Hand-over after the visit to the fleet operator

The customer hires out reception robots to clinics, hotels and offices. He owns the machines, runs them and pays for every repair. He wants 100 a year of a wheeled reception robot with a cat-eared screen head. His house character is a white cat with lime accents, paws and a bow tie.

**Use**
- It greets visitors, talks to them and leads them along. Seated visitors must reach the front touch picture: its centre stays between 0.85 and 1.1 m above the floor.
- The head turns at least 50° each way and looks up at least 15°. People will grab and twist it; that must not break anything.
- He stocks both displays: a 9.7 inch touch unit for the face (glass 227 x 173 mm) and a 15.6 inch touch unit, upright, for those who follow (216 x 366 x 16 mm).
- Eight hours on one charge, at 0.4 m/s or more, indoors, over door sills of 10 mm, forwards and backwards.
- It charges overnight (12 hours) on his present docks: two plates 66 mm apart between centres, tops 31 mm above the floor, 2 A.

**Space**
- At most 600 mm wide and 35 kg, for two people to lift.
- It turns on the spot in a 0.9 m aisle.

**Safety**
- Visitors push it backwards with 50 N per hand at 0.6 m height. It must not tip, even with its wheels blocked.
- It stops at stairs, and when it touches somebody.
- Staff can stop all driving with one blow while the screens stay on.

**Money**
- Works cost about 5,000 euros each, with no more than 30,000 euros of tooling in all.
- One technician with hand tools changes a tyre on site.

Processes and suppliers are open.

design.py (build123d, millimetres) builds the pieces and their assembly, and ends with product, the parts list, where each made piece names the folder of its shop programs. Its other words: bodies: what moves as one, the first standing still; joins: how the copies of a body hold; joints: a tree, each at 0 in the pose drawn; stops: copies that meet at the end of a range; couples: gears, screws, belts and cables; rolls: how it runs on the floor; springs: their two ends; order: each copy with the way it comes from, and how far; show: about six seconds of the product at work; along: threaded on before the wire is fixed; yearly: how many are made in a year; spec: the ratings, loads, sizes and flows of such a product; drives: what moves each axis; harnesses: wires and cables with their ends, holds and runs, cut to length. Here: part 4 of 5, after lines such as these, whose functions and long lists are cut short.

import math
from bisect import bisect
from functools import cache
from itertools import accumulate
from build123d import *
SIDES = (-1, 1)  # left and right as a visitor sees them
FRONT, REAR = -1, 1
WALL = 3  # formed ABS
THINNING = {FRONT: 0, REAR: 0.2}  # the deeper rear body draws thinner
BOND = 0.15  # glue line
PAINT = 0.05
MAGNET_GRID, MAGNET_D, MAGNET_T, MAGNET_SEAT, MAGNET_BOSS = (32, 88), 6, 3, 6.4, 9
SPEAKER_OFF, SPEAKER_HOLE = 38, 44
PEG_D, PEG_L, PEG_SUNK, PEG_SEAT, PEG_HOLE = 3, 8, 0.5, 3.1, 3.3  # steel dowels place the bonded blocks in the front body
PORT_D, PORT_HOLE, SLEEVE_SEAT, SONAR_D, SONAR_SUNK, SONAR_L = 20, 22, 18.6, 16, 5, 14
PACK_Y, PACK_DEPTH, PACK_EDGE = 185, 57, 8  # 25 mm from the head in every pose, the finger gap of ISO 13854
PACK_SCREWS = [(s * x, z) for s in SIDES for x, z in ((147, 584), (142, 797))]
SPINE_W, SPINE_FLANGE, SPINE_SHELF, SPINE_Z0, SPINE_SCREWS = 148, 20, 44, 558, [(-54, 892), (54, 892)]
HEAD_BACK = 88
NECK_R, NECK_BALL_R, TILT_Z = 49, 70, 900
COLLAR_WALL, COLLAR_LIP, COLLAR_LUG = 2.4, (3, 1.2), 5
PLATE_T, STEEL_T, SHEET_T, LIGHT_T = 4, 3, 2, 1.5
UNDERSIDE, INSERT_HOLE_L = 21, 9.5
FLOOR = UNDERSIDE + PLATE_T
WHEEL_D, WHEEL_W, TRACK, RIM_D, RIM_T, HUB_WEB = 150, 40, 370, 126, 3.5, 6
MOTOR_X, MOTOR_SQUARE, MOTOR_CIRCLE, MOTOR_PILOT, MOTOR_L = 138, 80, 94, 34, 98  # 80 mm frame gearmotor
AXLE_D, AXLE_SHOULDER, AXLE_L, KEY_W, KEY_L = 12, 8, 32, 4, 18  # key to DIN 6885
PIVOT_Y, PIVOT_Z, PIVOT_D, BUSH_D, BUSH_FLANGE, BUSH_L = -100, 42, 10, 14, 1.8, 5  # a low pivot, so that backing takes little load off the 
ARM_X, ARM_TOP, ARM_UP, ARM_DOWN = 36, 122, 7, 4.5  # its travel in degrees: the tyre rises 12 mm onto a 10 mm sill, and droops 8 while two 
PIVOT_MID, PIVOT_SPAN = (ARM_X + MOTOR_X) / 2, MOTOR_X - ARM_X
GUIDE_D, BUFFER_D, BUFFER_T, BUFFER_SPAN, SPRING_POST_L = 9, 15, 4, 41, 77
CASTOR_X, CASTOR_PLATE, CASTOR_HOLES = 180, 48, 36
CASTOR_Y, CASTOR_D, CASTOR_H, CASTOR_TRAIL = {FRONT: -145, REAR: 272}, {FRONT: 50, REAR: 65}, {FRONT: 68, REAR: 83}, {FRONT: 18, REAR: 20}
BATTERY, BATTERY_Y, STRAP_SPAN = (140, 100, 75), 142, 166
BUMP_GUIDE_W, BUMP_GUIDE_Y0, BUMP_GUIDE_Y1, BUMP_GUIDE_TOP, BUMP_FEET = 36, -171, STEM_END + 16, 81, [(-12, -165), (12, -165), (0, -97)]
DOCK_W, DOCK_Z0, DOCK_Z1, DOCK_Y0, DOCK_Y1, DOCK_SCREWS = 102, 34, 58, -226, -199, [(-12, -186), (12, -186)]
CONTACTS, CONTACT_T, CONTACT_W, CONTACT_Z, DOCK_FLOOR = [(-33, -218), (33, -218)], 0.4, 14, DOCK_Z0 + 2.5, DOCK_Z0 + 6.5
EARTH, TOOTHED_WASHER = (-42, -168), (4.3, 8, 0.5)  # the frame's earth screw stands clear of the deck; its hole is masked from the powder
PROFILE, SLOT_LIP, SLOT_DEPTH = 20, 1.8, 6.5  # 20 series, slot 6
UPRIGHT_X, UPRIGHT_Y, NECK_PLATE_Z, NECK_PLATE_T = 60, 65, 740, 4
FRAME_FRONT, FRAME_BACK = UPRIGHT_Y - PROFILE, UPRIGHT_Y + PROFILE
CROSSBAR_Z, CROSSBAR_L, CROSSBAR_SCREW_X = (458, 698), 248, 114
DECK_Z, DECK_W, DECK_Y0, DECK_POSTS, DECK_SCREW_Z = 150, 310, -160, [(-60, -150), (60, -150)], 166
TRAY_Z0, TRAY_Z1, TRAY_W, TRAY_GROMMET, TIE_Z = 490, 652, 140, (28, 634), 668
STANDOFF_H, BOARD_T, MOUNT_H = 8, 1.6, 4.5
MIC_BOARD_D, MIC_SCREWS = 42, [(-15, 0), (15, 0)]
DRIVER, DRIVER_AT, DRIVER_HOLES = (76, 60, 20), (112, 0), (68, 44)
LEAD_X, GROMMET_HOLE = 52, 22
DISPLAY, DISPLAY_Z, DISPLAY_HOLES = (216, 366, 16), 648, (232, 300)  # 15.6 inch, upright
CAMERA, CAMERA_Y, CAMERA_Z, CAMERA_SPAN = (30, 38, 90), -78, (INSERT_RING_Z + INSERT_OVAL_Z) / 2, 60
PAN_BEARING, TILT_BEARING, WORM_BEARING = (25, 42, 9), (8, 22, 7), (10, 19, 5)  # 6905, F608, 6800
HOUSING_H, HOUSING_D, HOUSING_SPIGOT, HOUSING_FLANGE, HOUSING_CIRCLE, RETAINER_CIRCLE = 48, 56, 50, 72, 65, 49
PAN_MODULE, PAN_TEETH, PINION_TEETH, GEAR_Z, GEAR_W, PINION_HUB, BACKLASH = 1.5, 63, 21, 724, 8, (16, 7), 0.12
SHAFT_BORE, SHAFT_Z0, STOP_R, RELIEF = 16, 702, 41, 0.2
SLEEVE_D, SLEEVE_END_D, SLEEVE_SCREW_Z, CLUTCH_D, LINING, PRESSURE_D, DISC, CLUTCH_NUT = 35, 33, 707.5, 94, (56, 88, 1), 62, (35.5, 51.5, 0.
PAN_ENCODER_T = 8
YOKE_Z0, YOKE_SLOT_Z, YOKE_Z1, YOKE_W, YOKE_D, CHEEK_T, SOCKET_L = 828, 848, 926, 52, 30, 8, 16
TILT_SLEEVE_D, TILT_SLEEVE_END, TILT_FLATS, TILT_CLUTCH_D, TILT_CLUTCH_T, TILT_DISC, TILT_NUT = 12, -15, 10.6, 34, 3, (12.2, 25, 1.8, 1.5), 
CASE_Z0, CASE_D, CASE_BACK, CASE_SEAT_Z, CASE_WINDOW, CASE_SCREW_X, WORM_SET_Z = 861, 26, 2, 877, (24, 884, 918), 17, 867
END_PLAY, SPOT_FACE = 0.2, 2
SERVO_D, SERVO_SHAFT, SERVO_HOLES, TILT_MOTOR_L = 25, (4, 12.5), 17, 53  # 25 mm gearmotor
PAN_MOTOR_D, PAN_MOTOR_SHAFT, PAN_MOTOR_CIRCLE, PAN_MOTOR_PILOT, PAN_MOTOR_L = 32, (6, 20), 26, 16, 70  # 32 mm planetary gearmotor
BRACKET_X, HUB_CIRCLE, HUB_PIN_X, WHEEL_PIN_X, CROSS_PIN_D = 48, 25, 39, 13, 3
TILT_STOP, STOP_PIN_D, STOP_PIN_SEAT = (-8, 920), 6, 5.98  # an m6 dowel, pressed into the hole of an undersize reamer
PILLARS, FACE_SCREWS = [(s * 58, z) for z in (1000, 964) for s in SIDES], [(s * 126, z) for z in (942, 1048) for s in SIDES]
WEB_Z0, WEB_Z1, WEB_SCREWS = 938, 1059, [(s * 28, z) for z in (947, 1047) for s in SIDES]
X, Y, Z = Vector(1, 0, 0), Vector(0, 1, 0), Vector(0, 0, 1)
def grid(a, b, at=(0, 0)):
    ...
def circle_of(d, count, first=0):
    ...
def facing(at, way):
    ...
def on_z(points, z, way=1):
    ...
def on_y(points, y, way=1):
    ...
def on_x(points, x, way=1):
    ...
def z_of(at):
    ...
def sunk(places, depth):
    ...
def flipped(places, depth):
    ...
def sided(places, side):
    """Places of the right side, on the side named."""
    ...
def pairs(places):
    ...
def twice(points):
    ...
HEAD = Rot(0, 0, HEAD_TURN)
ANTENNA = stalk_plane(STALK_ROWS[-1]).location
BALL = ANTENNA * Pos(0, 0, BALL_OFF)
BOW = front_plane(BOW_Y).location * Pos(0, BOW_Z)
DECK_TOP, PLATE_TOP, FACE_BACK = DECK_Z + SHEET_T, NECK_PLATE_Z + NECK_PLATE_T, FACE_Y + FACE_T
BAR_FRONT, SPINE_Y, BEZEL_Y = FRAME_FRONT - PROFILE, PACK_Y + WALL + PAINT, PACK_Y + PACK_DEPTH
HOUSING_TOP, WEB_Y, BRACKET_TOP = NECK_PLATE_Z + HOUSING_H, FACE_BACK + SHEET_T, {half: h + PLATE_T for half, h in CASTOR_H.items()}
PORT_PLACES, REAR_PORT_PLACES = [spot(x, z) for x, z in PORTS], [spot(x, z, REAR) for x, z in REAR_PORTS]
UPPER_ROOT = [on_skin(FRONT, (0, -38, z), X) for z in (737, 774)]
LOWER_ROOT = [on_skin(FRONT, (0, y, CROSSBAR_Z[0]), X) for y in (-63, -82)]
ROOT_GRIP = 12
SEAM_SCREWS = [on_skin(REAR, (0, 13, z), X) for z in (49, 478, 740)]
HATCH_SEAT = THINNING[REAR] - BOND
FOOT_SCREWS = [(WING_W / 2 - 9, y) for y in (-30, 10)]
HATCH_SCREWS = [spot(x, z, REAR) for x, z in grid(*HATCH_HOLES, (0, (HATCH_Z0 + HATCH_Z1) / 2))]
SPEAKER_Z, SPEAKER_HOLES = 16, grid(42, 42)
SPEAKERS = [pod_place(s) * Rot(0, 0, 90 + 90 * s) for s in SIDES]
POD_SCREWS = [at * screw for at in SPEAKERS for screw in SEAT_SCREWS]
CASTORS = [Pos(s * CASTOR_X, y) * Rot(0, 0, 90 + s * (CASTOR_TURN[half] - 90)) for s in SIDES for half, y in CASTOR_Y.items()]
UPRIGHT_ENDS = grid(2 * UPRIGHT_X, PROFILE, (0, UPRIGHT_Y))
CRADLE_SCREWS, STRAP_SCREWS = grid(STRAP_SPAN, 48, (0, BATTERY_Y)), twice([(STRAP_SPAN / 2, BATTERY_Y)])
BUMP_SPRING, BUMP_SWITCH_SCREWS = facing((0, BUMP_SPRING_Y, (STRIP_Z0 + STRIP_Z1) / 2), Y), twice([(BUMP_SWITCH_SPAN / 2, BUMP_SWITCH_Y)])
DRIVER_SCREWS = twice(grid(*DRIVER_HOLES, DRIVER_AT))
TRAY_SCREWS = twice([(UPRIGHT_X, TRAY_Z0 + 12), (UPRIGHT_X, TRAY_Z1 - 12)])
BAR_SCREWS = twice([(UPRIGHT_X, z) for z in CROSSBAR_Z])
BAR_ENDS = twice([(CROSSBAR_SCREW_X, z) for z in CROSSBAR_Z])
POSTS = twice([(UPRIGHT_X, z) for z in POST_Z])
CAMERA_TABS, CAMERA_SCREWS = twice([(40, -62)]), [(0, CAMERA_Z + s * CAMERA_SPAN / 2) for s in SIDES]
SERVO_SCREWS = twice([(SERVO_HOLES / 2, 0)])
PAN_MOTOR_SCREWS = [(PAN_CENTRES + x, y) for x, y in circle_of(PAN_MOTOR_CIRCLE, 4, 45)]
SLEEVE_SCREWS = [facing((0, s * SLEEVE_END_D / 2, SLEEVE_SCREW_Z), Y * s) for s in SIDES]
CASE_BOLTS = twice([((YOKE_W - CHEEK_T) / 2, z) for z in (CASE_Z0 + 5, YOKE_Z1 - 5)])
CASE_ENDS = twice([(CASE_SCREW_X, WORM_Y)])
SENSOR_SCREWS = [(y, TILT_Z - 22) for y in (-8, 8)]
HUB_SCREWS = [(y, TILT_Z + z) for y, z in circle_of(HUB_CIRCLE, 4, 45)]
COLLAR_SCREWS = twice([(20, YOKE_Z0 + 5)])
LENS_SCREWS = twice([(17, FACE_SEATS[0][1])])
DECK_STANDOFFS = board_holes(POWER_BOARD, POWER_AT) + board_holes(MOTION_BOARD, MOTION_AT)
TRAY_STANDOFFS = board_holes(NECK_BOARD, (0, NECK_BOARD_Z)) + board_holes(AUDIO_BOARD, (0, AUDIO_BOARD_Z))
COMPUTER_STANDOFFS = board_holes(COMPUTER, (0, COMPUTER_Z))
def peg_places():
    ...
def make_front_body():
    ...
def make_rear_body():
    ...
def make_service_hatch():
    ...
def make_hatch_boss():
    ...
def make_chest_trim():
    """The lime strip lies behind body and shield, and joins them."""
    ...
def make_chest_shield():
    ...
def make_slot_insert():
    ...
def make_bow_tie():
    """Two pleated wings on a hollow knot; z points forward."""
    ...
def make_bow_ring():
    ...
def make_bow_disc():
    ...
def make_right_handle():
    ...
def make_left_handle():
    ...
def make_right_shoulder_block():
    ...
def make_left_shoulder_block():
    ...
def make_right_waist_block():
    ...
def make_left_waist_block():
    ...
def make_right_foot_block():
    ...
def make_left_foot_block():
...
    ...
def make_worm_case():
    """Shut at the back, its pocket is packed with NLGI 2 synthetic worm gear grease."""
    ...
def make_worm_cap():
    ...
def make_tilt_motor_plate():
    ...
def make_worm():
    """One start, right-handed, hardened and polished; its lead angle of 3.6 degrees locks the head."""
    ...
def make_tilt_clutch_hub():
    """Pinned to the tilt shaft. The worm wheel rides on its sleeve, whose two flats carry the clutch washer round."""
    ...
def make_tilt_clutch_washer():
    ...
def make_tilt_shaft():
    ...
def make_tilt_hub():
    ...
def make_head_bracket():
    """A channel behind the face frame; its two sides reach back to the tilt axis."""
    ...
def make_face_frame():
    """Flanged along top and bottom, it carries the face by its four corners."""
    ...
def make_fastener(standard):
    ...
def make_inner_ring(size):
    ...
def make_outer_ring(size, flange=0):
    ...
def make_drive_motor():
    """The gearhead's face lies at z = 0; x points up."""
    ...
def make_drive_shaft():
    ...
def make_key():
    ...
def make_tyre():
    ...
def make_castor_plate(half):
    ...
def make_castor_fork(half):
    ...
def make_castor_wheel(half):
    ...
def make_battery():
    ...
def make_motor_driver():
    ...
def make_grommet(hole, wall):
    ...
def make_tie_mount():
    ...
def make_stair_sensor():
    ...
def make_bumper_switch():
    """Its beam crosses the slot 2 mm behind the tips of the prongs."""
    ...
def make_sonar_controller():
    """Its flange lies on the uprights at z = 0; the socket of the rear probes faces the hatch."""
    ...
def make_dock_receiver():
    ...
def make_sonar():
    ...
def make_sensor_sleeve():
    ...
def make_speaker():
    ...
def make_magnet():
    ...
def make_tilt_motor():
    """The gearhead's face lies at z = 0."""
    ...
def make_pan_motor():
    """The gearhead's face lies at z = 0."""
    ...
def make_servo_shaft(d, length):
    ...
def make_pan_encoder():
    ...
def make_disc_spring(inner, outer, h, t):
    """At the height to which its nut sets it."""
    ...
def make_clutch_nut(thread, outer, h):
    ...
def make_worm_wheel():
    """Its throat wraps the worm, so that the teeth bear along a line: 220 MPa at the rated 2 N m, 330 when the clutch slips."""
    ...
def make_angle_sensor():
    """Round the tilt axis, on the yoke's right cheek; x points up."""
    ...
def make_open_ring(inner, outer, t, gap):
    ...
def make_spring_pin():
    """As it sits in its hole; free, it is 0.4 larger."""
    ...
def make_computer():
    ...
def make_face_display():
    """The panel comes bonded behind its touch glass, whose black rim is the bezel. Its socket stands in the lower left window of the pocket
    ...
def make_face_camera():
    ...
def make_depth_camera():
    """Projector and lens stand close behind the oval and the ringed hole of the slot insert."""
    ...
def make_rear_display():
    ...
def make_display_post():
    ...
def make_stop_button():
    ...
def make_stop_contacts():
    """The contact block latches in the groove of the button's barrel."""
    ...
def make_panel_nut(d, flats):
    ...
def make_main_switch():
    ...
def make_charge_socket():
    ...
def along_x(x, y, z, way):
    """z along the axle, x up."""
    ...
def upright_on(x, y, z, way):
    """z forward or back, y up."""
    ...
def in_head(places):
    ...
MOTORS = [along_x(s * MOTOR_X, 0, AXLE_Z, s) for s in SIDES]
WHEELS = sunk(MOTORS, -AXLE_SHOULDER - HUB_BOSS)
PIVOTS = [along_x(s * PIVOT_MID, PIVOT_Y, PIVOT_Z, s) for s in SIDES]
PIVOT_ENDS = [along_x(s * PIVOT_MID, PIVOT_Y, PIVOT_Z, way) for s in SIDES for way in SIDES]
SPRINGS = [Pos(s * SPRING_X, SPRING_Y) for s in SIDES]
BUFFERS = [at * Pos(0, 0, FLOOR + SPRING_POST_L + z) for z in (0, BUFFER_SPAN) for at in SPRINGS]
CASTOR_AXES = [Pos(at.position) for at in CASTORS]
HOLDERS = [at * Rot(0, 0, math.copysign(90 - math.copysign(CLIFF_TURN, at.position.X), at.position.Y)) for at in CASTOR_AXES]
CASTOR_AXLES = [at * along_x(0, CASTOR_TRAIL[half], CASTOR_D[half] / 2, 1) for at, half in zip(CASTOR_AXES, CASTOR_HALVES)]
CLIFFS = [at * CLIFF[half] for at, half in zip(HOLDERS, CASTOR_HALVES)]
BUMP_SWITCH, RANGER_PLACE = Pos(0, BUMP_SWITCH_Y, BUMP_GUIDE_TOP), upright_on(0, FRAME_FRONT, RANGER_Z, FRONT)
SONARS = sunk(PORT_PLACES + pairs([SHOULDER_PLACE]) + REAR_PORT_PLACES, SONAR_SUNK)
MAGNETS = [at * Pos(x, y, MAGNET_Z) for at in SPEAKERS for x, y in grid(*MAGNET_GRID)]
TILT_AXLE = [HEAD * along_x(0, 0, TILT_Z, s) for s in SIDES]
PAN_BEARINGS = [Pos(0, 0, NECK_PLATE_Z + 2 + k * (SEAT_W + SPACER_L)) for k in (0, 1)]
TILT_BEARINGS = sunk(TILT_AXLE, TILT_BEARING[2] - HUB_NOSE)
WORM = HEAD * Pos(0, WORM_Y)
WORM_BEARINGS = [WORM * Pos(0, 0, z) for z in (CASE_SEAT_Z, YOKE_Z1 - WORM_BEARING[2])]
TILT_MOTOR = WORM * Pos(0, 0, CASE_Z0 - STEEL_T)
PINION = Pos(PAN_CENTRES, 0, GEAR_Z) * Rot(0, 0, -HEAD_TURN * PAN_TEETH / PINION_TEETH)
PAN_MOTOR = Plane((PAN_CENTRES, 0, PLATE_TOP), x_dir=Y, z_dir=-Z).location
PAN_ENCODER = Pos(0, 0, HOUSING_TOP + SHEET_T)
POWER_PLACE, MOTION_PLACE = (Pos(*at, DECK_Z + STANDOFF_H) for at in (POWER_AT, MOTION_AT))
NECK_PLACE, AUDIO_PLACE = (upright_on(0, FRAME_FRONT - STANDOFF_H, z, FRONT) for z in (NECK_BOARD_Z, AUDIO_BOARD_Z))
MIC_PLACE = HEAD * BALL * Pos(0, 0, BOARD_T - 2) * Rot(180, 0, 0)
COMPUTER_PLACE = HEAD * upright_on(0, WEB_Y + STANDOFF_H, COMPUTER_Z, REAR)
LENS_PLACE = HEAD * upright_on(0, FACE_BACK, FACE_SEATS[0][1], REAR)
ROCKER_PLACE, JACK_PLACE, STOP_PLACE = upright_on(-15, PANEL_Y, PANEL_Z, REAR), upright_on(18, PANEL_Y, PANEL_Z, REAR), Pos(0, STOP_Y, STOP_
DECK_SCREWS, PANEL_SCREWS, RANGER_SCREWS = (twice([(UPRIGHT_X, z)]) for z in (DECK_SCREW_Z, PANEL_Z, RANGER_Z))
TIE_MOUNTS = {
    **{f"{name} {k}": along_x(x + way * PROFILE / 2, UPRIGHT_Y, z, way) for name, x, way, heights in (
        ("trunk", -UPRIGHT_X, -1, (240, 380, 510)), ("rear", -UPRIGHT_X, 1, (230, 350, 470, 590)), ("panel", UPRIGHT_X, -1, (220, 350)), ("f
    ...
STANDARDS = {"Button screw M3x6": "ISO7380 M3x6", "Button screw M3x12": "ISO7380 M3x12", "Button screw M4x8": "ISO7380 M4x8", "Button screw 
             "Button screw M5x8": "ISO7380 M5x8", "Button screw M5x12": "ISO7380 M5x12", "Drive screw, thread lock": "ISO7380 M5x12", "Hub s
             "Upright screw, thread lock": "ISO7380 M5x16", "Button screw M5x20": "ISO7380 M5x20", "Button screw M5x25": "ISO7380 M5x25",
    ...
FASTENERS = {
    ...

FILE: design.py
    "dock": ("Button screw M4x12", on_z(DOCK_SCREWS, UNDERSIDE, -1)),
    "bumper guide": ("Button screw M4x12", on_z(BUMP_FEET, UNDERSIDE, -1)),
    "cradle": ("Frame screw, thread lock", on_z(CRADLE_SCREWS, FLOOR + LIGHT_T)),
    "strap": ("Button screw M4x8", on_z(STRAP_SCREWS, FLOOR + 2 * LIGHT_T)),
    "uprights": ("Upright screw, thread lock", on_z(UPRIGHT_ENDS, UNDERSIDE, -1)),
    "front nuts": ("Slot nut", [upright_on(x, FRAME_FRONT + SLOT_LIP, z, FRONT) for x, z in sorted(DECK_SCREWS + RANGER_SCREWS + TRAY_SCREWS + BAR_SCREWS, key=lambda at: at[1])]),
    "rear nuts": ("Slot nut", [upright_on(x, FRAME_BACK - SLOT_LIP, z, REAR) for x, z in sorted(PANEL_SCREWS + POSTS, key=lambda at: at[1])]),
    "deck posts": ("Button screw M4x12", on_z(DECK_POSTS, UNDERSIDE, -1)),
    "deck standoffs": ("Standoff", on_z(DECK_STANDOFFS, DECK_Z)),
    "driver nuts": ("Clinch nut", on_z(DRIVER_SCREWS, DECK_Z, -1)),
    "deck": ("Button screw M4x8", on_z(DECK_POSTS, DECK_TOP)),
    "deck flange": ("Button screw M5x8", on_y(DECK_SCREWS, FRAME_FRONT - SHEET_T, -1)),
    "drivers": ("Button screw M3x6", on_z(DRIVER_SCREWS, DECK_TOP + 2)),
    "deck boards": ("Button screw M3x6", on_z(DECK_STANDOFFS, DECK_Z + STANDOFF_H + BOARD_T)),
    "crossbars": ("Button screw M5x25", on_y(BAR_SCREWS, BAR_FRONT, -1)),
    "sonar controller": ("Button screw M5x8", on_y(RANGER_SCREWS, FRAME_FRONT - SHEET_T, -1)),
    "tray standoffs": ("Standoff", on_y(TRAY_STANDOFFS, FRAME_FRONT, -1)),
    "tray": ("Button screw M5x8", on_y(TRAY_SCREWS, FRAME_FRONT - SHEET_T, -1)),
    "tray boards": ("Button screw M3x6", on_y(TRAY_STANDOFFS, FRAME_FRONT - STANDOFF_H - BOARD_T, -1)),
    "panel": ("Button screw M5x8", on_y(PANEL_SCREWS, FRAME_BACK + SHEET_T)),
    "pan housing": ("Cap screw M3x8", on_z(circle_of(HOUSING_CIRCLE, 4, 45), PLATE_TOP + 4)),
    "retainer": ("Cap screw M3x16", [PAN_ENCODER * at for at in on_z(circle_of(RETAINER_CIRCLE, 4), PAN_ENCODER_T)]),
    "pan motor": ("Countersunk screw M3x8", on_z(PAN_MOTOR_SCREWS, NECK_PLATE_Z, -1)),
    "pinion": ("Pinion screw, thread lock", sunk([PINION * PINION_SCREW], 0.5)),
    "gear": ("Gear screw, thread lock", in_head(SLEEVE_SCREWS)),
    "yoke": ("Yoke screw", in_head(pairs(on_x([(0, YOKE_Z0 + 10)], YOKE_W / 2 - SPOT_FACE)))),
    "angle sensor": ("Button screw M3x12", in_head(on_x(SENSOR_SCREWS, YOKE_W / 2 + 7.5))),
    "tilt motor": ("Countersunk screw M3x8", [WORM * at for at in on_z(SERVO_SCREWS, CASE_Z0)]),
    "motor plate": ("Cap screw M3x8", in_head(on_z(CASE_ENDS, CASE_Z0 - STEEL_T, -1))),
    "worm": ("Set screw, thread lock", [WORM * facing((0, 4.5, WORM_SET_Z), Y)]),
    "worm cap": ("Cap screw M3x8", in_head(on_z(CASE_ENDS, YOKE_Z1 + STEEL_T))),
    "worm case": ("Cap screw M3x35", in_head(on_y(CASE_BOLTS, YOKE_D / 2 + CASE_D))),
    "computer standoffs": ("Standoff", in_head(on_y(COMPUTER_STANDOFFS, WEB_Y))),
    "frame nuts": ("Clinch nut", in_head(on_y(WEB_SCREWS, FACE_BACK, -1))),
    "face frame": ("Hub screw, thread lock", in_head(on_y(WEB_SCREWS, WEB_Y + SHEET_T))),
    "pillars": ("Frame screw, thread lock", in_head(on_y(PILLARS, FACE_BACK, -1))),
    "head bracket": ("Hub screw, thread lock", in_head(pairs(on_x(HUB_SCREWS, BRACKET_X + SHEET_T)))),
    "collar": ("Button screw M3x12", in_head(at for half in (FRONT, REAR) for at in on_y(COLLAR_SCREWS, half * (YOKE_D / 2 + COLLAR_LUG), half))),
    "neck plate": ("Upright screw, thread lock", on_z(UPRIGHT_ENDS, PLATE_TOP)),
    "depth camera": ("Button screw M3x6", on_y(CAMERA_SCREWS, CAMERA_Y + SHEET_T)),
    "camera bracket": ("Button screw M4x8", on_z(CAMERA_TABS, PLATE_TOP + SHEET_T)),
    "computer": ("Button screw M3x6", in_head(on_y(COMPUTER_STANDOFFS, WEB_Y + STANDOFF_H + BOARD_T))),
    "face inserts": ("Insert M4", in_head(on_y(FACE_SCREWS, FACE_BACK))),
    "face camera": ("Small tapping screw", in_head(on_y(LENS_SCREWS, FACE_BACK + 1.6))),
    "microphones": ("Small tapping screw", [HEAD * BALL * at for at in on_z(MIC_SCREWS, BOARD_T - 2)]),
    "face": ("Button screw M4x8", in_head(on_y(FACE_SCREWS, FACE_BACK + SHEET_T))),
    "head shell": ("Button screw M4x12", in_head(on_y(PILLARS, HEAD_BACK + PAINT))),
    **{f"handle inserts {k}": ("Insert M5", flipped(sided(UPPER_ROOT + LOWER_ROOT, s), -0.4)) for k, s in enumerate(SIDES, 1)},
    **{f"bar insert {k} {j}": ("Insert M5", on_y([(s * CROSSBAR_SCREW_X, z)], BAR_FRONT)) for k, s in enumerate(SIDES, 1) for j, z in enumerate(CROSSBAR_Z, 1)},
    **{f"foot inserts {k}": ("Insert M4", sided(on_z(FOOT_SCREWS, FLOOR, -1), s)) for k, s in enumerate(SIDES, 1)},
    **{f"seam insert {k} {j}": ("Insert M4", sunk(sided([at], s), WALL + BOND)) for k, s in enumerate(SIDES, 1) for j, at in enumerate(SEAM_SCREWS)},
    "handles": ("Button screw M5x20", flipped(pairs(UPPER_ROOT + LOWER_ROOT), ROOT_GRIP)),
    "speakers": ("Speaker screw", [at * facing((SPEAKER_OFF + x, y, SPEAKER_Z - 3), -Z) for at in SPEAKERS for x, y in SPEAKER_HOLES]),
    "front body": ("Button screw M5x25", on_y(BAR_ENDS, FRAME_FRONT)),
    "feet": ("Button screw M4x12", on_z(twice(FOOT_SCREWS), UNDERSIDE, -1)),
    "hatch inserts": ("Insert M4", sunk(HATCH_SCREWS, WALL + BOND)),
    "rear body": ("Button screw M4x8", sunk(pairs(SEAM_SCREWS), THINNING[REAR] - PAINT)),
    **{f"pod inserts {k}": ("Insert M3", sunk(POD_SCREWS[2 * k - 2:2 * k], WALL + BOND)) for k in (1, 2)},
    "pods": ("Countersunk screw M3x8", POD_SCREWS),
    "bezel posts": ("Housing screw", on_y(PACK_SCREWS + SPINE_SCREWS, PACK_Y - PAINT, -1)),
    "rear housing": ("Button screw M5x12", on_y(POSTS, SPINE_Y + SHEET_T)),
    "display": ("Button screw M4x8", on_y(grid(*DISPLAY_HOLES, (0, DISPLAY_Z)), BEZEL_Y)),
    "bezel": ("Button screw M4x12", on_y(PACK_SCREWS + SPINE_SCREWS, BEZEL_Y)),
    "hatch": ("Button screw M4x12", sunk(HATCH_SCREWS, HATCH_SEAT - WALL - BOND)),
}


def fasteners(piece):
    """All copies of one standard part."""
    part = make_fastener(STANDARDS[piece])
    return [at * part for name, places in FASTENERS.values() if name == piece for at in places]


def at_each(places, part):
    return [at * part for at in places]


if __name__ == "__main__":
    assembly = Compound(children=[
        Location() * make_chassis_plate(),  # Chassis plate-1
        *at_each(CASTORS[::2], make_castor_bracket()),  # Castor bracket
        *at_each(CASTORS[1::2], make_rear_castor_bracket()),  # Rear castor bracket
        *at_each(HOLDERS[::2], make_sensor_holder()),  # Sensor holder
        *at_each(HOLDERS[1::2], make_rear_sensor_holder()),  # Rear sensor holder
        *at_each([Pos(s * PIVOT_MID, PIVOT_Y) for s in SIDES], make_pivot_bracket()),  # Pivot bracket
        Location() * make_left_swing_arm(),  # Left swing arm-1
        Location() * make_right_swing_arm(),  # Right swing arm-1
        *at_each(PIVOTS, make_pivot_pin()),  # Pivot pin
        *at_each(sunk(PIVOT_ENDS, -PIVOT_SPAN / 2), make_pivot_bush()),  # Pivot bush
        *at_each(WHEELS, make_wheel_hub()),  # Wheel hub
        *at_each(sunk(SPRINGS, -FLOOR), make_spring_post()),  # Spring post
        *at_each(sunk(SPRINGS, -FLOOR - SPRING_POST_L), make_spring_guide()),  # Spring guide
        *at_each(BUFFERS, make_travel_buffer()),  # Travel buffer
        *at_each(sunk(SPRINGS, -ARM_TOP), make_drive_spring()),  # Drive spring
        Location() * make_battery_cradle(),  # Battery cradle-1
        Location() * make_battery_strap(),  # Battery strap-1
        Location() * make_front_strip(),  # Front strip-1
        Location() * make_bumper_guide(),  # Bumper guide-1
        BUMP_SPRING * make_bumper_spring(),  # Bumper spring-1
        Location() * make_charging_block(),  # Charging block-1
        *at_each([Pos(x, y, CONTACT_Z) for x, y in CONTACTS], make_charging_contact()),  # Charging contact
        *at_each([Pos(s * UPRIGHT_X, UPRIGHT_Y, FLOOR) for s in SIDES], make_upright()),  # Upright
        *at_each([along_x(0, BAR_FRONT + PROFILE / 2, z, 1) for z in CROSSBAR_Z], make_crossbar()),  # Crossbar
        Location() * make_deck(),  # Deck-1
        *at_each(on_z(DECK_POSTS, FLOOR), make_deck_post()),  # Deck post
        Location() * make_board_tray(),  # Board tray-1
        Location() * make_switch_panel(),  # Switch panel-1

        Location() * make_camera_bracket(),  # Camera bracket-1
        POWER_PLACE * make_power_board(),  # Power board-1
        MOTION_PLACE * make_motion_board(),  # Motion board-1
        NECK_PLACE * make_neck_board(),  # Neck board-1
        AUDIO_PLACE * make_audio_board(),  # Audio board-1
        MIC_PLACE * make_microphone_board(),  # Microphone board-1
        Location() * make_neck_plate(),  # Neck plate-1
        Pos(0, 0, NECK_PLATE_Z) * make_pan_housing(),  # Pan housing-1
        Pos(0, 0, HOUSING_TOP) * make_bearing_retainer(),  # Bearing retainer-1
        PAN_BEARINGS[0] * Pos(0, 0, SEAT_W) * make_bearing_spacer(),  # Bearing spacer-1
        PAN_BEARINGS[0] * Pos(0, 0, SEAT_W) * make_outer_spacer(),  # Outer spacer-1
        HEAD * make_pan_shaft(),  # Pan shaft-1
        HEAD * Pos(0, 0, GEAR_Z) * make_pan_gear(),  # Pan gear-1
        HEAD * make_pan_hub(),  # Pan hub-1
        HEAD * Pos(0, 0, GEAR_Z + GEAR_W) * make_clutch_lining(),  # Clutch lining-1
        HEAD * Pos(0, 0, GEAR_Z - SHEET_T) * make_pressure_washer(),  # Pressure washer-1
        PINION * make_pan_pinion(),  # Pan pinion-1
        HEAD * make_yoke(),  # Yoke-1
        HEAD * make_worm_case(),  # Worm case-1
        WORM * Pos(0, 0, YOKE_Z1) * make_worm_cap(),  # Worm cap-1
        TILT_MOTOR * make_tilt_motor_plate(),  # Tilt motor plate-1
        WORM * Pos(0, 0, TILT_Z) * Rot(0, 0, -90) * make_worm(),  # Worm-1
        TILT_AXLE[1] * make_tilt_clutch_hub(),  # Tilt clutch hub-1
        TILT_AXLE[1] * Pos(0, 0, TILT_WASHER_X) * make_tilt_clutch_washer(),  # Tilt clutch washer-1
        TILT_AXLE[1] * make_tilt_shaft(),  # Tilt shaft-1
        *at_each(TILT_AXLE, make_tilt_hub()),  # Tilt hub
        HEAD * make_head_bracket(),  # Head bracket-1
        HEAD * make_face_frame(),  # Face frame-1
        *at_each(in_head(on_y(PILLARS, WEB_Y)), make_head_pillar()),  # Head pillar
        HEAD * make_neck_collar(),  # Neck collar-1
        HEAD * make_rear_collar(),  # Rear collar-1
        HEAD * make_face_carrier(),  # Face carrier-1
        HEAD * make_face_tape(),  # Face tape-1
        HEAD * make_head_rim(),  # Head rim-1
        *at_each(in_head(TONGUES), make_rim_tongue()),  # Rim tongue
        HEAD * make_head_shell(),  # Head shell-1
        HEAD * make_left_ear(),  # Left ear-1
        HEAD * make_right_ear(),  # Right ear-1
        HEAD * make_antenna_stalk(),  # Antenna stalk-1
        HEAD * ANTENNA * make_antenna_rod(),  # Antenna rod-1
        HEAD * BALL * make_ball_cup(),  # Ball cup-1
        HEAD * BALL * make_ball_cap(),  # Ball cap-1
        Location() * make_front_body(),  # Front body-1
        Location() * make_rear_body(),  # Rear body-1
        Location() * make_chest_trim(),  # Chest trim-1
        Location() * make_chest_shield(),  # Chest shield-1
        Location() * make_slot_insert(),  # Slot insert-1
        BOW * make_bow_tie(),  # Bow tie-1
        BOW * Pos(0, 0, 25) * make_bow_ring(),  # Bow ring-1
        BOW * Pos(0, 0, 25) * make_bow_disc(),  # Bow disc-1
        Location() * make_left_handle(),  # Left handle-1
        Location() * make_right_handle(),  # Right handle-1
        Location() * make_left_shoulder_block(),  # Left shoulder block-1
        Location() * make_right_shoulder_block(),  # Right shoulder block-1
        Location() * make_left_waist_block(),  # Left waist block-1
        Location() * make_right_waist_block(),  # Right waist block-1
        Location() * make_left_foot_block(),  # Left foot block-1
        Location() * make_right_foot_block(),  # Right foot block-1
        *at_each(PORT_PLACES + REAR_PORT_PLACES, make_sensor_seat()),  # Sensor seat
        *at_each(sunk(SONARS, SONAR_L), make_sensor_sleeve()),  # Sensor sleeve
        *at_each(SPEAKERS, make_speaker_seat()),  # Speaker seat
        *at_each(sunk(peg_places(), PEG_L), lathe_part(post_profile(PEG_D, PEG_L))),  # Locating pin
        *at_each(SPEAKERS, make_grille()),  # Grille
        *at_each(SPEAKERS, make_grille_ring()),  # Grille ring
        *at_each(sunk(HATCH_SCREWS, WALL + BOND), make_hatch_boss()),  # Hatch boss
        Location() * make_service_hatch(),  # Service hatch-1
        Location() * make_housing_mount(),  # Housing mount-1
        Location() * make_rear_housing(),  # Rear housing-1
        *at_each(on_y(PACK_SCREWS, SPINE_Y), make_bezel_post()),  # Bezel post
        Location() * make_display_spine(),  # Display spine-1
        *at_each(on_y(SPINE_SCREWS, SPINE_Y + SHEET_T), make_spine_post()),  # Spine post
        Location() * make_rear_bezel(),  # Rear bezel-1
        *at_each(MOTORS, make_drive_motor()),  # Drive motor
        *at_each(MOTORS, make_drive_shaft()),  # Drive shaft
        *at_each(MOTORS, make_key()),  # Key
        *at_each(WHEELS, make_tyre()),  # Tyre
        *at_each(sunk(WHEELS, -HUB_WEB), tube(5.5, 18, 2)),  # Wheel washer
        *at_each(sunk(PIVOT_ENDS, -CLIP_X), make_open_ring(8, 16, 1, 6.5)),  # Pivot clip
        *at_each(CASTORS[::2], make_castor_plate(FRONT)),  # Castor plate
        *at_each(CASTOR_AXES[::2], make_castor_fork(FRONT)),  # Castor fork
        *at_each(CASTOR_AXLES[::2], make_castor_wheel(FRONT)),  # Castor wheel
        *at_each(CASTORS[1::2], make_castor_plate(REAR)),  # Rear castor plate
        *at_each(CASTOR_AXES[1::2], make_castor_fork(REAR)),  # Rear castor fork
        *at_each(CASTOR_AXLES[1::2], make_castor_wheel(REAR)),  # Rear castor wheel
        Pos(0, BATTERY_Y, FLOOR + LIGHT_T) * make_battery(),  # Battery-1
        *at_each(on_z(twice([DRIVER_AT]), DECK_TOP), make_motor_driver()),  # Motor driver
        *at_each(on_z(twice([(LEAD_X, 0)]), DECK_Z) + on_y([TRAY_GROMMET], FRAME_FRONT, -1), make_grommet(GROMMET_HOLE, SHEET_T)),  # Grommet
        *at_each(TIE_MOUNTS.values(), make_tie_mount()),  # Tie mount
        *at_each(CLIFFS, make_stair_sensor()),  # Stair sensor
        BUMP_SWITCH * make_bumper_switch(),  # Bumper switch-1
        RANGER_PLACE * make_sonar_controller(),  # Sonar controller-1
        Pos(0, DOCK_Y0 + 5.5, 49.1) * make_dock_receiver(),  # Dock receiver-1
        *at_each(SONARS, make_sonar()),  # Ultrasonic sensor
        *at_each([at * Pos(SPEAKER_OFF, 0, SPEAKER_Z) for at in SPEAKERS], make_speaker()),  # Speaker
        *at_each(MAGNETS + sunk(MAGNETS, MAGNET_T), make_magnet()),  # Magnet
        *at_each(PAN_BEARINGS, make_inner_ring(PAN_BEARING)),  # Pan bearing inner ring
        *at_each(PAN_BEARINGS, make_outer_ring(PAN_BEARING)),  # Pan bearing outer ring
        *at_each(TILT_BEARINGS, make_inner_ring(TILT_BEARING)),  # Tilt bearing inner ring
        *at_each(TILT_BEARINGS, make_outer_ring(TILT_BEARING, 1.5)),  # Tilt bearing outer ring
        *at_each(WORM_BEARINGS, make_inner_ring(WORM_BEARING)),  # Worm bearing inner ring
        *at_each(WORM_BEARINGS, make_outer_ring(WORM_BEARING)),  # Worm bearing outer ring
        PAN_MOTOR * make_pan_motor(),  # Pan motor-1
        PINION * Pos(0, 0, PLATE_TOP - GEAR_Z) * Rot(180, 0, 0) * make_servo_shaft(*PAN_MOTOR_SHAFT),  # Pan motor shaft-1
        TILT_MOTOR * make_tilt_motor(),  # Tilt motor-1
        TILT_MOTOR * Rot(0, 0, 90) * make_servo_shaft(*SERVO_SHAFT),  # Tilt motor shaft-1
        PAN_ENCODER * make_pan_encoder(),  # Pan encoder-1
        PAN_ENCODER * Pos(0, 0, 1) * tube(29.04, 35.5, PAN_ENCODER_T - 2),  # Pan encoder ring-1
        HEAD * Pos(0, 0, DISC_Z) * make_disc_spring(*DISC),  # Clutch spring-1
        HEAD * Pos(0, 0, DISC_Z - CLUTCH_NUT[1]) * make_clutch_nut(SLEEVE_D, *CLUTCH_NUT),  # Clutch nut, thread lock-1
        TILT_AXLE[1] * make_worm_wheel(),  # Worm wheel-1
        TILT_AXLE[1] * Pos(0, 0, TILT_WASHER_X - TILT_DISC[2]) * make_disc_spring(*TILT_DISC),  # Tilt clutch spring-1
        TILT_AXLE[1] * Pos(0, 0, TILT_WASHER_X - TILT_DISC[2] - TILT_NUT[1]) * make_clutch_nut(TILT_SLEEVE_D, *TILT_NUT),  # Tilt clutch nut, thread lock-1
        HEAD * Pos(-STOP_R, 0, CLUTCH_Z0) * lathe_part(post_profile(STOP_PIN_D, 12)),  # Pan stop pin-1
        TILT_AXLE[1] * Pos(0, 0, YOKE_W / 2) * make_angle_sensor(),  # Tilt encoder-1
        TILT_AXLE[1] * Pos(0, 0, 29) * tube(11.04, 15, 6),  # Tilt encoder ring-1
        HEAD * along_x(CHEEK_T - YOKE_W / 2 - 0.5, *TILT_STOP, -1) * lathe_part(post_profile(STOP_PIN_D, 32)),  # Tilt stop pin-1
        *at_each(in_head(on_z([(x, 0) for x in CROSS_PINS], TILT_Z - 9)), make_spring_pin()),  # Cross pin
        COMPUTER_PLACE * make_computer(),  # Computer-1
        LENS_PLACE * make_face_camera(),  # Face camera-1
        HEAD * make_face_display(),  # Face display-1
        Location() * make_depth_camera(),  # Depth camera-1
        Pos(0, BEZEL_Y - WALL, DISPLAY_Z) * make_rear_display(),  # Rear display-1
        *at_each(on_y(POSTS, FRAME_BACK), make_display_post()),  # Display post
        STOP_PLACE * make_stop_button(),  # Stop button-1
        STOP_PLACE * make_stop_contacts(),  # Stop contacts-1
        flipped([STOP_PLACE], SHEET_T)[0] * make_panel_nut(22, 27),  # Stop button nut-1
        ROCKER_PLACE * make_main_switch(),  # Main switch-1
        JACK_PLACE * make_charge_socket(),  # Charge socket-1
        flipped([JACK_PLACE], SHEET_T)[0] * make_panel_nut(8, 13),  # Charge socket nut-1
        *fasteners("Button screw M3x6"),  # Button screw M3x6
        *fasteners("Button screw M3x12"),  # Button screw M3x12
        *fasteners("Button screw M4x8"),  # Button screw M4x8
        *fasteners("Button screw M4x12"),  # Button screw M4x12
        *fasteners("Housing screw"),  # Housing screw
        *fasteners("Earth screw"),  # Earth screw
        Pos(*EARTH, FLOOR) * tube(*TOOTHED_WASHER),  # Earth washer-1
        *fasteners("Button screw M5x8"),  # Button screw M5x8
        *fasteners("Button screw M5x12"),  # Button screw M5x12
        *fasteners("Drive screw, thread lock"),  # Drive screw, thread lock
        *fasteners("Hub screw, thread lock"),  # Hub screw, thread lock
        *fasteners("Frame screw, thread lock"),  # Frame screw, thread lock
        *fasteners("Upright screw, thread lock"),  # Upright screw, thread lock
        *fasteners("Button screw M5x20"),  # Button screw M5x20
        *fasteners("Button screw M5x25"),  # Button screw M5x25
        *fasteners("Cap screw M3x8"),  # Cap screw M3x8
        *fasteners("Cap screw M3x16"),  # Cap screw M3x16
        *fasteners("Cap screw M3x35"),  # Cap screw M3x35
        *fasteners("Gear screw, thread lock"),  # Gear screw, thread lock
        *fasteners("Yoke screw"),  # Yoke screw
        *fasteners("Bumper screw, nylon patch"),  # Bumper screw, nylon patch
        *fasteners("Spring bolt, thread lock"),  # Spring bolt, thread lock
        *fasteners("Countersunk screw M3x8"),  # Countersunk screw M3x8
        *fasteners("Set screw, thread lock"),  # Set screw, thread lock
        *fasteners("Pinion screw, thread lock"),  # Pinion screw, thread lock
        *fasteners("Speaker screw"),  # Speaker screw
        *fasteners("Sensor screw"),  # Sensor screw
        *fasteners("Small tapping screw"),  # Small tapping screw
        *fasteners("Insert M3"),  # Insert M3
        *fasteners("Insert M4"),  # Insert M4
        *fasteners("Insert M5"),  # Insert M5
        *fasteners("Standoff"),  # Standoff
        *fasteners("Clinch nut"),  # Clinch nut
        *fasteners("Contact nut"),  # Contact nut
        *fasteners("Slot nut"),  # Slot nut
    ])


# ---------------------------------------------------------------- the product
WHITE, LIME = "#efefec paint", "#c3d21f paint"
GEARMOTOR = "brushless gear motor 24 V 60 W, gearbox 50:1, 60 rpm 7 N m, Hall encoder, 80 mm flange"
PAN_GEARMOTOR = "DC planetary gear motor 32 mm, 24 V, gearbox 189:1, 30 rpm 1 N m, 3 N m momentary, 6 mm shaft in two ball bearings, with suppression capacitors"
TILT_GEARMOTOR = "DC gear motor 25 mm, 24 V, gearbox 47:1, 200 rpm 0.15 N m, with suppression capacitors"
CASTOR, REAR_CASTOR = (f"swivel castor {d} mm, polyurethane wheel, 40 kg" for d in CASTOR_D.values())
PITCH = {2: 0.4, 3: 0.5, 4: 0.7, 5: 0.8, 12: 1, 22: 1, 35: 1.5}


def threads(d, places, length, male=False):
    return [{"male": male, "d": d, "pitch": PITCH[d], "from": at.position, "to": at.position - z_of(at) * length} for at in places]


MADE = {
    "Chassis plate": ("mild steel S235", "black paint"),
    "Castor bracket": ("mild steel S235", "zinc steel"),
    "Rear castor bracket": ("mild steel S235", "zinc steel"),
    "Sensor holder": ("ABS", "#1c1c1e plastic"),
    "Rear sensor holder": ("ABS", "#1c1c1e plastic"),
    "Pivot bracket": ("mild steel S235", "zinc steel"),
    "Left swing arm": ("mild steel S235", "zinc steel"),
    "Right swing arm": ("mild steel S235", "zinc steel"),
    "Pivot pin": ("stainless steel 303", "stainless steel"),
    "Pivot bush": ("phosphor bronze", "bronze"),
    "Wheel hub": ("aluminium 6061-T6", "aluminium"),
    "Spring post": ("aluminium 6061-T6", "aluminium"),
    "Spring guide": ("stainless steel 303", "stainless steel"),
    "Travel buffer": ("rubber", "black rubber"),
    "Drive spring": ("spring steel", "blackened steel"),
    "Battery cradle": ("aluminium 5052-H32", "aluminium"),
    "Battery strap": ("steel DC01", "zinc steel"),
    "Front strip": ("ABS", WHITE),
    "Bumper guide": ("ABS", "#1c1c1e plastic"),
    "Bumper spring": ("spring steel", "blackened steel"),
    "Charging block": ("ABS", WHITE),
    "Charging contact": ("phosphor bronze", "nickel"),
    "Upright": ("aluminium 6063-T6", "aluminium"),
    "Crossbar": ("aluminium 6063-T6", "aluminium"),
    "Deck": ("aluminium 5052-H32", "aluminium"),
    "Deck post": ("aluminium 6061-T6", "aluminium"),
    "Board tray": ("aluminium 5052-H32", "aluminium"),
    "Switch panel": ("aluminium 5052-H32", "black paint"),
    "Camera bracket": ("aluminium 5052-H32", "black paint"),
    "Power board": ("FR4", "green plastic"),
    "Motion board": ("FR4", "green plastic"),
    "Neck board": ("FR4", "green plastic"),
    "Audio board": ("FR4", "green plastic"),
    "Microphone board": ("FR4", "black plastic"),
    "Neck plate": ("aluminium 6061-T6", "aluminium"),
    "Pan housing": ("aluminium 6061-T6", "aluminium"),
    "Bearing retainer": ("aluminium 5052-H32", "aluminium"),
    "Bearing spacer": ("aluminium 6061-T6", "aluminium"),
    "Outer spacer": ("aluminium 6061-T6", "aluminium"),
    "Pan shaft": ("stainless steel 303", "stainless steel"),
    "Pan gear": ("acetal (POM)", "white plastic"),
    "Pan hub": ("aluminium 6061-T6", "aluminium"),
    "Clutch lining": ("cork", "#9a7448 plastic"),
    "Pressure washer": ("stainless steel 304", "stainless steel"),
    "Pan pinion": ("brass C360", "brass"),
    "Yoke": ("aluminium 6061-T6", "aluminium"),
    "Worm case": ("aluminium 6061-T6", "aluminium"),
    "Worm cap": ("mild steel S235", "zinc steel"),
    "Tilt motor plate": ("mild steel S235", "zinc steel"),
    "Worm": ("steel C45", "steel"),
    "Tilt clutch hub": ("steel C45", "steel"),
    "Tilt clutch washer": ("stainless steel 304", "stainless steel"),
    "Tilt shaft": ("alloy steel 42CrMo4", "steel"),
    "Tilt hub": ("aluminium 6061-T6", "aluminium"),
    "Head bracket": ("aluminium 5052-H32", "black paint"),
    "Face frame": ("aluminium 5052-H32", "black paint"),
    "Head pillar": ("aluminium 6061-T6", "aluminium"),
    "Neck collar": ("resin", WHITE),
    "Rear collar": ("resin", WHITE),
    "Face carrier": ("ABS", "#1c1c1e plastic"),
    "Face tape": ("foam", "#1c1c1e plastic"),
    "Head rim": ("ABS", WHITE),
    "Rim tongue": ("ABS", "#1c1c1e plastic"),
    "Head shell": ("ABS", WHITE),
    "Left ear": ("resin", WHITE),
    "Right ear": ("resin", WHITE),
    "Antenna stalk": ("resin", WHITE),
    "Antenna rod": ("aluminium 6061-T6", "black paint"),
    "Ball cup": ("resin", WHITE),
    "Ball cap": ("resin", WHITE),
    "Front body": ("ABS", WHITE),
    "Rear body": ("ABS", WHITE),
    "Chest trim": ("ABS", LIME),
    "Chest shield": ("ABS", WHITE),
    "Slot insert": ("resin", WHITE),
    "Bow tie": ("resin", WHITE),
    "Bow ring": ("resin", LIME),
    "Bow disc": ("resin", WHITE),
    "Left handle": ("PA12", WHITE),
    "Right handle": ("PA12", WHITE),
    "Left shoulder block": ("ABS", "light grey plastic"),
    "Right shoulder block": ("ABS", "light grey plastic"),
    "Left waist block": ("ABS", "light grey plastic"),
    "Right waist block": ("ABS", "light grey plastic"),
    "Left foot block": ("ABS", "#1c1c1e plastic"),
    "Right foot block": ("ABS", "#1c1c1e plastic"),
    "Sensor seat": ("resin", WHITE),
    "Sensor sleeve": ("silicone", "black rubber"),
    "Speaker seat": ("ABS", "#1c1c1e plastic"),
    "Grille": ("PA12", WHITE),
    "Grille ring": ("resin", LIME),
    "Hatch boss": ("ABS", "light grey plastic"),
    "Service hatch": ("ABS", WHITE),
    "Housing mount": ("ABS", WHITE),
    "Rear housing": ("ABS", WHITE),
    "Bezel post": ("aluminium 6061-T6", "aluminium"),
    "Display spine": ("aluminium 5052-H32", "aluminium"),
    "Spine post": ("aluminium 6061-T6", "aluminium"),
    "Rear bezel": ("ABS", WHITE),
}
BOUGHT = {
    "Drive motor": dict(bought=GEARMOTOR, finish="dark grey paint", grams=1750, threads=threads(5, on_z(circle_of(MOTOR_CIRCLE, 4, 45), 0), 14)),
    "Drive shaft": dict(bought=GEARMOTOR, finish="steel", grams=70, threads=threads(5, [Pos(0, 0, AXLE_L)], 12)),
    "Key": dict(bought="parallel key DIN 6885 A 4 x 4 x 18", finish="steel", grams=2),
    "Tyre": dict(bought="solid rubber tyre 150 x 40", finish="black rubber", grams=230, material="rubber"),
    "Wheel washer": dict(bought="washer ISO 7094, 5.5 x 18 x 2", finish="zinc steel", grams=4),
    "Earth washer": dict(bought="toothed lock washer DIN 6797 A 4.3", finish="zinc steel", grams=0.2),
    "Pivot clip": dict(bought="DIN6799 8"),
    "Castor plate": dict(bought=CASTOR, finish="zinc steel", grams=70),
    "Castor fork": dict(bought=CASTOR, finish="zinc steel", grams=60),
    "Castor wheel": dict(bought=CASTOR, finish="dark grey plastic", grams=45),
    "Rear castor plate": dict(bought=REAR_CASTOR, finish="zinc steel", grams=70),
    "Rear castor fork": dict(bought=REAR_CASTOR, finish="zinc steel", grams=70),
    "Rear castor wheel": dict(bought=REAR_CASTOR, finish="dark grey plastic", grams=75),
    "Battery": dict(bought="lithium battery 24 V 20 Ah, 28 cells 21700 of 5 Ah in staggered rows, with protection board, thermistor and XT60 lead", finish="#2457a6 plastic", grams=2300),
    "Motor driver": dict(bought="brushless motor driver 24 V 5 A, 10 A peak, with Hall inputs and short-circuit braking", finish="black anodised aluminium", grams=130),
    "Grommet": dict(bought="rubber grommet for a 22 mm hole", finish="black rubber", grams=2, material="rubber"),
    "Tie mount": dict(bought="self-adhesive cable tie mount 12.5 x 12.5", finish="white plastic", grams=0.3),
    "Stair sensor": dict(bought="infrared distance sensor 5 V, 20 to 150 mm, narrow beam", finish="#1c1c1e plastic", grams=5),
    "Bumper switch": dict(bought="slotted photo-interrupter 5 V, 5 mm gap, open collector", finish="#1c1c1e plastic", grams=3),
    "Sonar controller": dict(bought="ultrasonic controller for 12 probes, with burst drivers and echo amplifier, 5 V 0.5 W, RS-485", finish="#1c1c1e plastic", grams=90),
    "Dock receiver": dict(bought="infrared receiver module 5 V 38 kHz", finish="#1c1c1e plastic", grams=2),
    "Ultrasonic sensor": dict(bought="closed ultrasonic transducer 16 mm, 40 kHz, 0.2 to 2.5 m", finish="#1c1c1e plastic", grams=6),
    "Speaker": dict(bought="loudspeaker 52 mm, 8 ohm 3 W", finish="#1c1c1e plastic", grams=85),
    "Magnet": dict(bought="MAGNET 6x3"),
    "Pan bearing inner ring": dict(bought="ball bearing 6905-2RS, 25 x 42 x 9", finish="steel", grams=16),
    "Pan bearing outer ring": dict(bought="ball bearing 6905-2RS, 25 x 42 x 9", finish="steel", grams=26),
    "Tilt bearing inner ring": dict(bought="flanged ball bearing F608-2RS, 8 x 22 x 7", finish="steel", grams=4),
    "Tilt bearing outer ring": dict(bought="flanged ball bearing F608-2RS, 8 x 22 x 7", finish="steel", grams=9),
    "Worm bearing inner ring": dict(bought="BEARING 6800"),
    "Worm bearing outer ring": dict(bought="BEARING 6800"),
    "Pan motor": dict(bought=PAN_GEARMOTOR, finish="steel", grams=220, threads=threads(3, on_z(circle_of(PAN_MOTOR_CIRCLE, 4, 45), 0), 5.5)),
    "Pan motor shaft": dict(bought=PAN_GEARMOTOR, finish="steel", grams=6),
    "Tilt motor": dict(bought=TILT_GEARMOTOR, finish="steel", grams=85, threads=threads(3, on_z(SERVO_SCREWS, 0), 6.5)),
    "Tilt motor shaft": dict(bought=TILT_GEARMOTOR, finish="steel", grams=2),
    "Pan encoder": dict(bought="hollow-shaft magnetic encoder, absolute, 29 mm bore, aluminium case, 3.3 V", finish="black anodised aluminium", grams=28),
    "Pan encoder ring": dict(bought="hollow-shaft magnetic encoder, absolute, 29 mm bore, aluminium case, 3.3 V", finish="steel", grams=12),
    "Clutch spring": dict(bought="disc spring 51.5 x 35.5 x 0.6, 1.5 high free, 135 N fitted", finish="blackened steel", grams=5, flexible=True),
    "Clutch nut, thread lock": dict(bought="slotted round nut DIN 981 KM7, M35 x 1.5", finish="steel", grams=65, threads=threads(SLEEVE_D, [Pos(0, 0, CLUTCH_NUT[1])], CLUTCH_NUT[1])),
    "Worm wheel": dict(bought="stock worm wheel, throated, module 1, 40 teeth, 10 wide, bore 12, for a right-handed one-start worm of 16 at 28 centres", finish="bronze", material="phosphor bronze", grams=100),
    "Tilt clutch spring": dict(bought="disc spring DIN 2093 A 25, 25 x 12.2 x 1.5, 2.05 high free, 1800 N fitted", finish="blackened steel", grams=4.4),
    "Tilt clutch nut, thread lock": dict(bought="slotted round nut DIN 981 KM1, M12 x 1", finish="steel", grams=7, threads=threads(TILT_SLEEVE_D, [Pos(0, 0, TILT_NUT[1])], TILT_NUT[1])),
    "Pan stop pin": dict(bought="hardened dowel pin ISO 8734, 6 m6 x 12", finish="steel", grams=2.6),
    "Locating pin": dict(bought="dowel pin ISO 2338, 3 m6 x 8, stainless steel", finish="steel", grams=0.4),
    "Tilt encoder": dict(bought="magnetic ring encoder, absolute, 3.3 V", finish="#1c1c1e plastic", grams=8),
    "Tilt encoder ring": dict(bought="magnetic ring encoder, absolute, 3.3 V", finish="steel", grams=3),
    "Tilt stop pin": dict(bought="hardened dowel pin ISO 8734, 6 m6 x 32", finish="steel", grams=7),
    "Cross pin": dict(bought="slotted spring pin ISO 8752, 3 x 18", finish="blackened steel", grams=0.6),
    "Computer": dict(bought="single-board computer 12 V 10 W with heat sink, Wi-Fi, RS-485, USB, line output, PDM input and LVDS output with touch input and panel supplies limited to 1 A", finish="green plastic", grams=95),
    "Face camera": dict(bought="USB camera module 1280 x 720, 5 V 1 W", finish="#1c1c1e plastic", grams=8),
    "Face display": dict(bought="touch display 9.7 inch 1024 x 768, LVDS, with backlight driver and bonded toughened USB touch glass, 12 V 4 W", finish="#1c1c1e plastic", grams=270),
    "Depth camera": dict(bought="USB depth camera 5 V 2.4 W", finish="#1c1c1e plastic", grams=120, threads=threads(3, on_y(CAMERA_SCREWS, CAMERA_Y), 6)),

    "Rear display": dict(bought="open-frame USB touch display 15.6 inch, 12 V 8 W", finish="#0b0d12 plastic", grams=950, threads=threads(4, on_y(grid(*DISPLAY_HOLES), 0), 4)),
    "Display post": dict(bought="hexagon spacer M5 x 100, male and female", finish="zinc steel", grams=62, threads=threads(5, [Pos()], 5.8, True) + threads(5, [Pos(0, 0, PACK_Y - FRAME_BACK)], 12)),
    "Stop button": dict(bought="emergency stop button 22 mm, latching", finish="#c8201a plastic", grams=40, threads=threads(22, [Pos()], 12, True)),
    "Stop contacts": dict(bought="contact block for the stop button, normally closed, 24 V 3 A, screw terminals", finish="#1c1c1e plastic", grams=25),
    "Stop button nut": dict(bought="panel nut M22 x 1", finish="#1c1c1e plastic", grams=3, threads=threads(22, [Pos(0, 0, 4)], 4)),
    "Main switch": dict(bought="SWITCH rocker"),
    "Charge socket": dict(bought="JACK 5.5x2.1"),
    "Charge socket nut": dict(bought="ISO4035 M8x1"),
}
PIECES = {name: {"folder": name.lower().replace(" ", "_"), "material": material, "finish": finish} for name, (material, finish) in MADE.items()}
PIECES |= BOUGHT | {name: {"bought": standard} for name, standard in STANDARDS.items()}
PIECES["Slot nut"] |= dict(finish="zinc steel", grams=2, threads=threads(5, [Pos(0, 0, 1.2)], 4.9))
PIECES["Housing screw"]["finish"] = "blackened steel"
PIECES["Head shell"]["inside"] = PIECES["Head rim"]["inside"] = "black paint"
PIECES["Charging contact"]["flexible"] = True
HANDS = ((1, -1, "Left"), (2, 1, "Right"))
HEAD_X, HEAD_Y, ANTENNA_UP = Plane(HEAD).x_dir, Plane(HEAD).y_dir, z_of(HEAD * ANTENNA)


def copies(piece, count=2):
    return [f"{piece}-{k + 1}" for k in range(count)]


def at_castor(piece, k):
    """The copy at the kth castor; the even ones are at the rear."""
    return f"{piece}-{(k + 1) // 2}" if k % 2 else f"Rear {piece.lower()}-{k // 2}"


def named(*tags):
    """The copies in these sets of fasteners."""
    counts, names = {}, {}
    for tag, (piece, places) in FASTENERS.items():
        first = counts.get(piece, 0)
        names[tag], counts[piece] = copies(piece, first + len(places))[first:], first + len(places)
    return [name for tag in tags for name in names[tag]]


def put(names, way=None, travel=40):
    step = {"put": [names] if isinstance(names, str) else names}
    return step if way is None else step | {"from": way, "travel": travel}


def fit(*tags, back=False, travel=30, then=None):
    """Fasteners go in along their own axes; those that point one way share a step."""
    steps = []
    for tag in tags:
        ways = {}
        for name, at in zip(named(tag), FASTENERS[tag][1]):
            ways.setdefault(tuple(round(v, 5) for v in z_of(at) * (-1 if back else 1)), []).append(name)
        steps += [put(names, way, travel) if then is None else put(names) | {"path": [Vector(way) * travel, then]} for way, names in ways.items()]
    return steps


def unit(name, steps, way, travel):
    """Built on the bench, then fitted."""
    return [{"group": name, "steps": steps}, put("@" + name, way, travel)]


def bearing(kind, k):
    return [f"{kind} bearing inner ring-{k}", f"{kind} bearing outer ring-{k}"]


def castor_screw_steps():
    """Each screw comes in from the side, over the wheel; the fork swivels out of the driver's way."""
    outward = [Plane(at).from_local_coords(hole) - at.position for at in CASTORS for hole in grid(CASTOR_HOLES, CASTOR_HOLES)]
    return [put(name) | {"path": [-Z * 11, way]} for name, way in zip(named("castors"), outward)]


def drive_steps(k, s, hand):
    return [*unit(f"{hand} drive", [
        put(f"{hand} swing arm-1"), put(f"Pivot bush-{2 * k - 1}", X, 10), put(f"Pivot bush-{2 * k}", -X, 10), put([f"Drive motor-{k}", f"Drive shaft-{k}"], X * -s, 120), *fit(f"motor {k}"),
        put(f"Key-{k}", Z, 8), *unit(f"{hand} wheel", [put(f"Wheel hub-{k}"), put(f"Tyre-{k}", X * s, 50)], X * s, 40), put(f"Wheel washer-{k}", X * s), *fit(f"wheel {k}", travel=50)], Z, 150),
        put(f"Pivot pin-{k}", X * s, 130), put([f"Pivot clip-{2 * k - 1}", f"Pivot clip-{2 * k}"], Z, 15)]


def handle_steps(k, s, hand):
    return [*unit(f"{hand} foot block", [put(f"{hand} foot block-1"), put(PEGS[k + 1], X * s), *fit(f"foot inserts {k}", f"seam insert {k} 0")], X * -s, 60),
            *unit(f"{hand} waist block", [put(f"{hand} waist block-1"), *fit(f"bar insert {k} 1", f"seam insert {k} 1")], X * -s, 50),
            *unit(f"{hand} shoulder block", [put(f"{hand} shoulder block-1"), *fit(f"bar insert {k} 2", f"seam insert {k} 2")], X * -s, 50),
            *unit(f"{hand} handle", [put(f"{hand} handle-1"), *fit(f"handle inserts {k}")], X * s, 70),
            *unit(f"{hand} speaker seat", [put(f"Speaker seat-{k}"), put(PEGS[k - 1], z_of(SPEAKERS[k - 1])), *fit(f"pod inserts {k}")], -z_of(SPEAKERS[k - 1]), 40), put(f"Speaker-{k}", -z_of(SPEAKERS[k - 1]))]


def sonar_steps(k):
    return [put(f"{piece}-{k}", z_of(SONARS[k - 1]), 30) for piece in ("Sensor sleeve", "Ultrasonic sensor")]


def port_steps(places, seat, sonar):
    """Seats and sensors, numbered onward from these two."""
    return [step for k, at in enumerate(places) for step in (put(f"Sensor seat-{seat + k}", -z_of(at), 20), *sonar_steps(sonar + k))]


MOUNT_COPIES = dict(zip(TIE_MOUNTS, copies("Tie mount", len(TIE_MOUNTS))))
MOUNT_HOSTS = {name: "Deck-1" if "deck" in name else f"Upright-{1 + (at.position.X > 0)}" for name, at in TIE_MOUNTS.items()} | {"pan encoder": "Crossbar-2", "pan motor": "Crossbar-2", "yoke": "Yoke-1", "arm": "Head bracket-1"}


def stick_mounts(host):
    return [put(MOUNT_COPIES[name], z_of(at), 20) for name, at in TIE_MOUNTS.items() if MOUNT_HOSTS[name].startswith(host)]


GRILLE_MAGNETS, BODY_MAGNETS = copies("Magnet", len(MAGNETS)), copies("Magnet", 2 * len(MAGNETS))[len(MAGNETS):]
SEATS = copies("Sensor seat", 8)
PEGS = [copies("Locating pin", 8)[k:k + 2] for k in range(0, 8, 2)]
WORM_STEPS = [put("Worm case-1"), put(bearing("Worm", 1), Z, 55), put("Worm-1", Z, 70), put(bearing("Worm", 2), Z), put("Worm cap-1", Z), *fit("worm cap"),
              *unit("tilt motor", [put("Tilt motor plate-1"), put(["Tilt motor-1", "Tilt motor shaft-1"], -Z), *fit("tilt motor")], -Z, 30), *fit("motor plate", "worm")]
TILT_CLUTCH = [f"{piece}-1" for piece in ("Tilt clutch hub", "Worm wheel", "Tilt clutch washer", "Tilt clutch spring", "Tilt clutch nut, thread lock")]
CLUTCH_STEPS = [put(TILT_CLUTCH[0]), *(put(name, -HEAD_X) for name in TILT_CLUTCH[1:])]
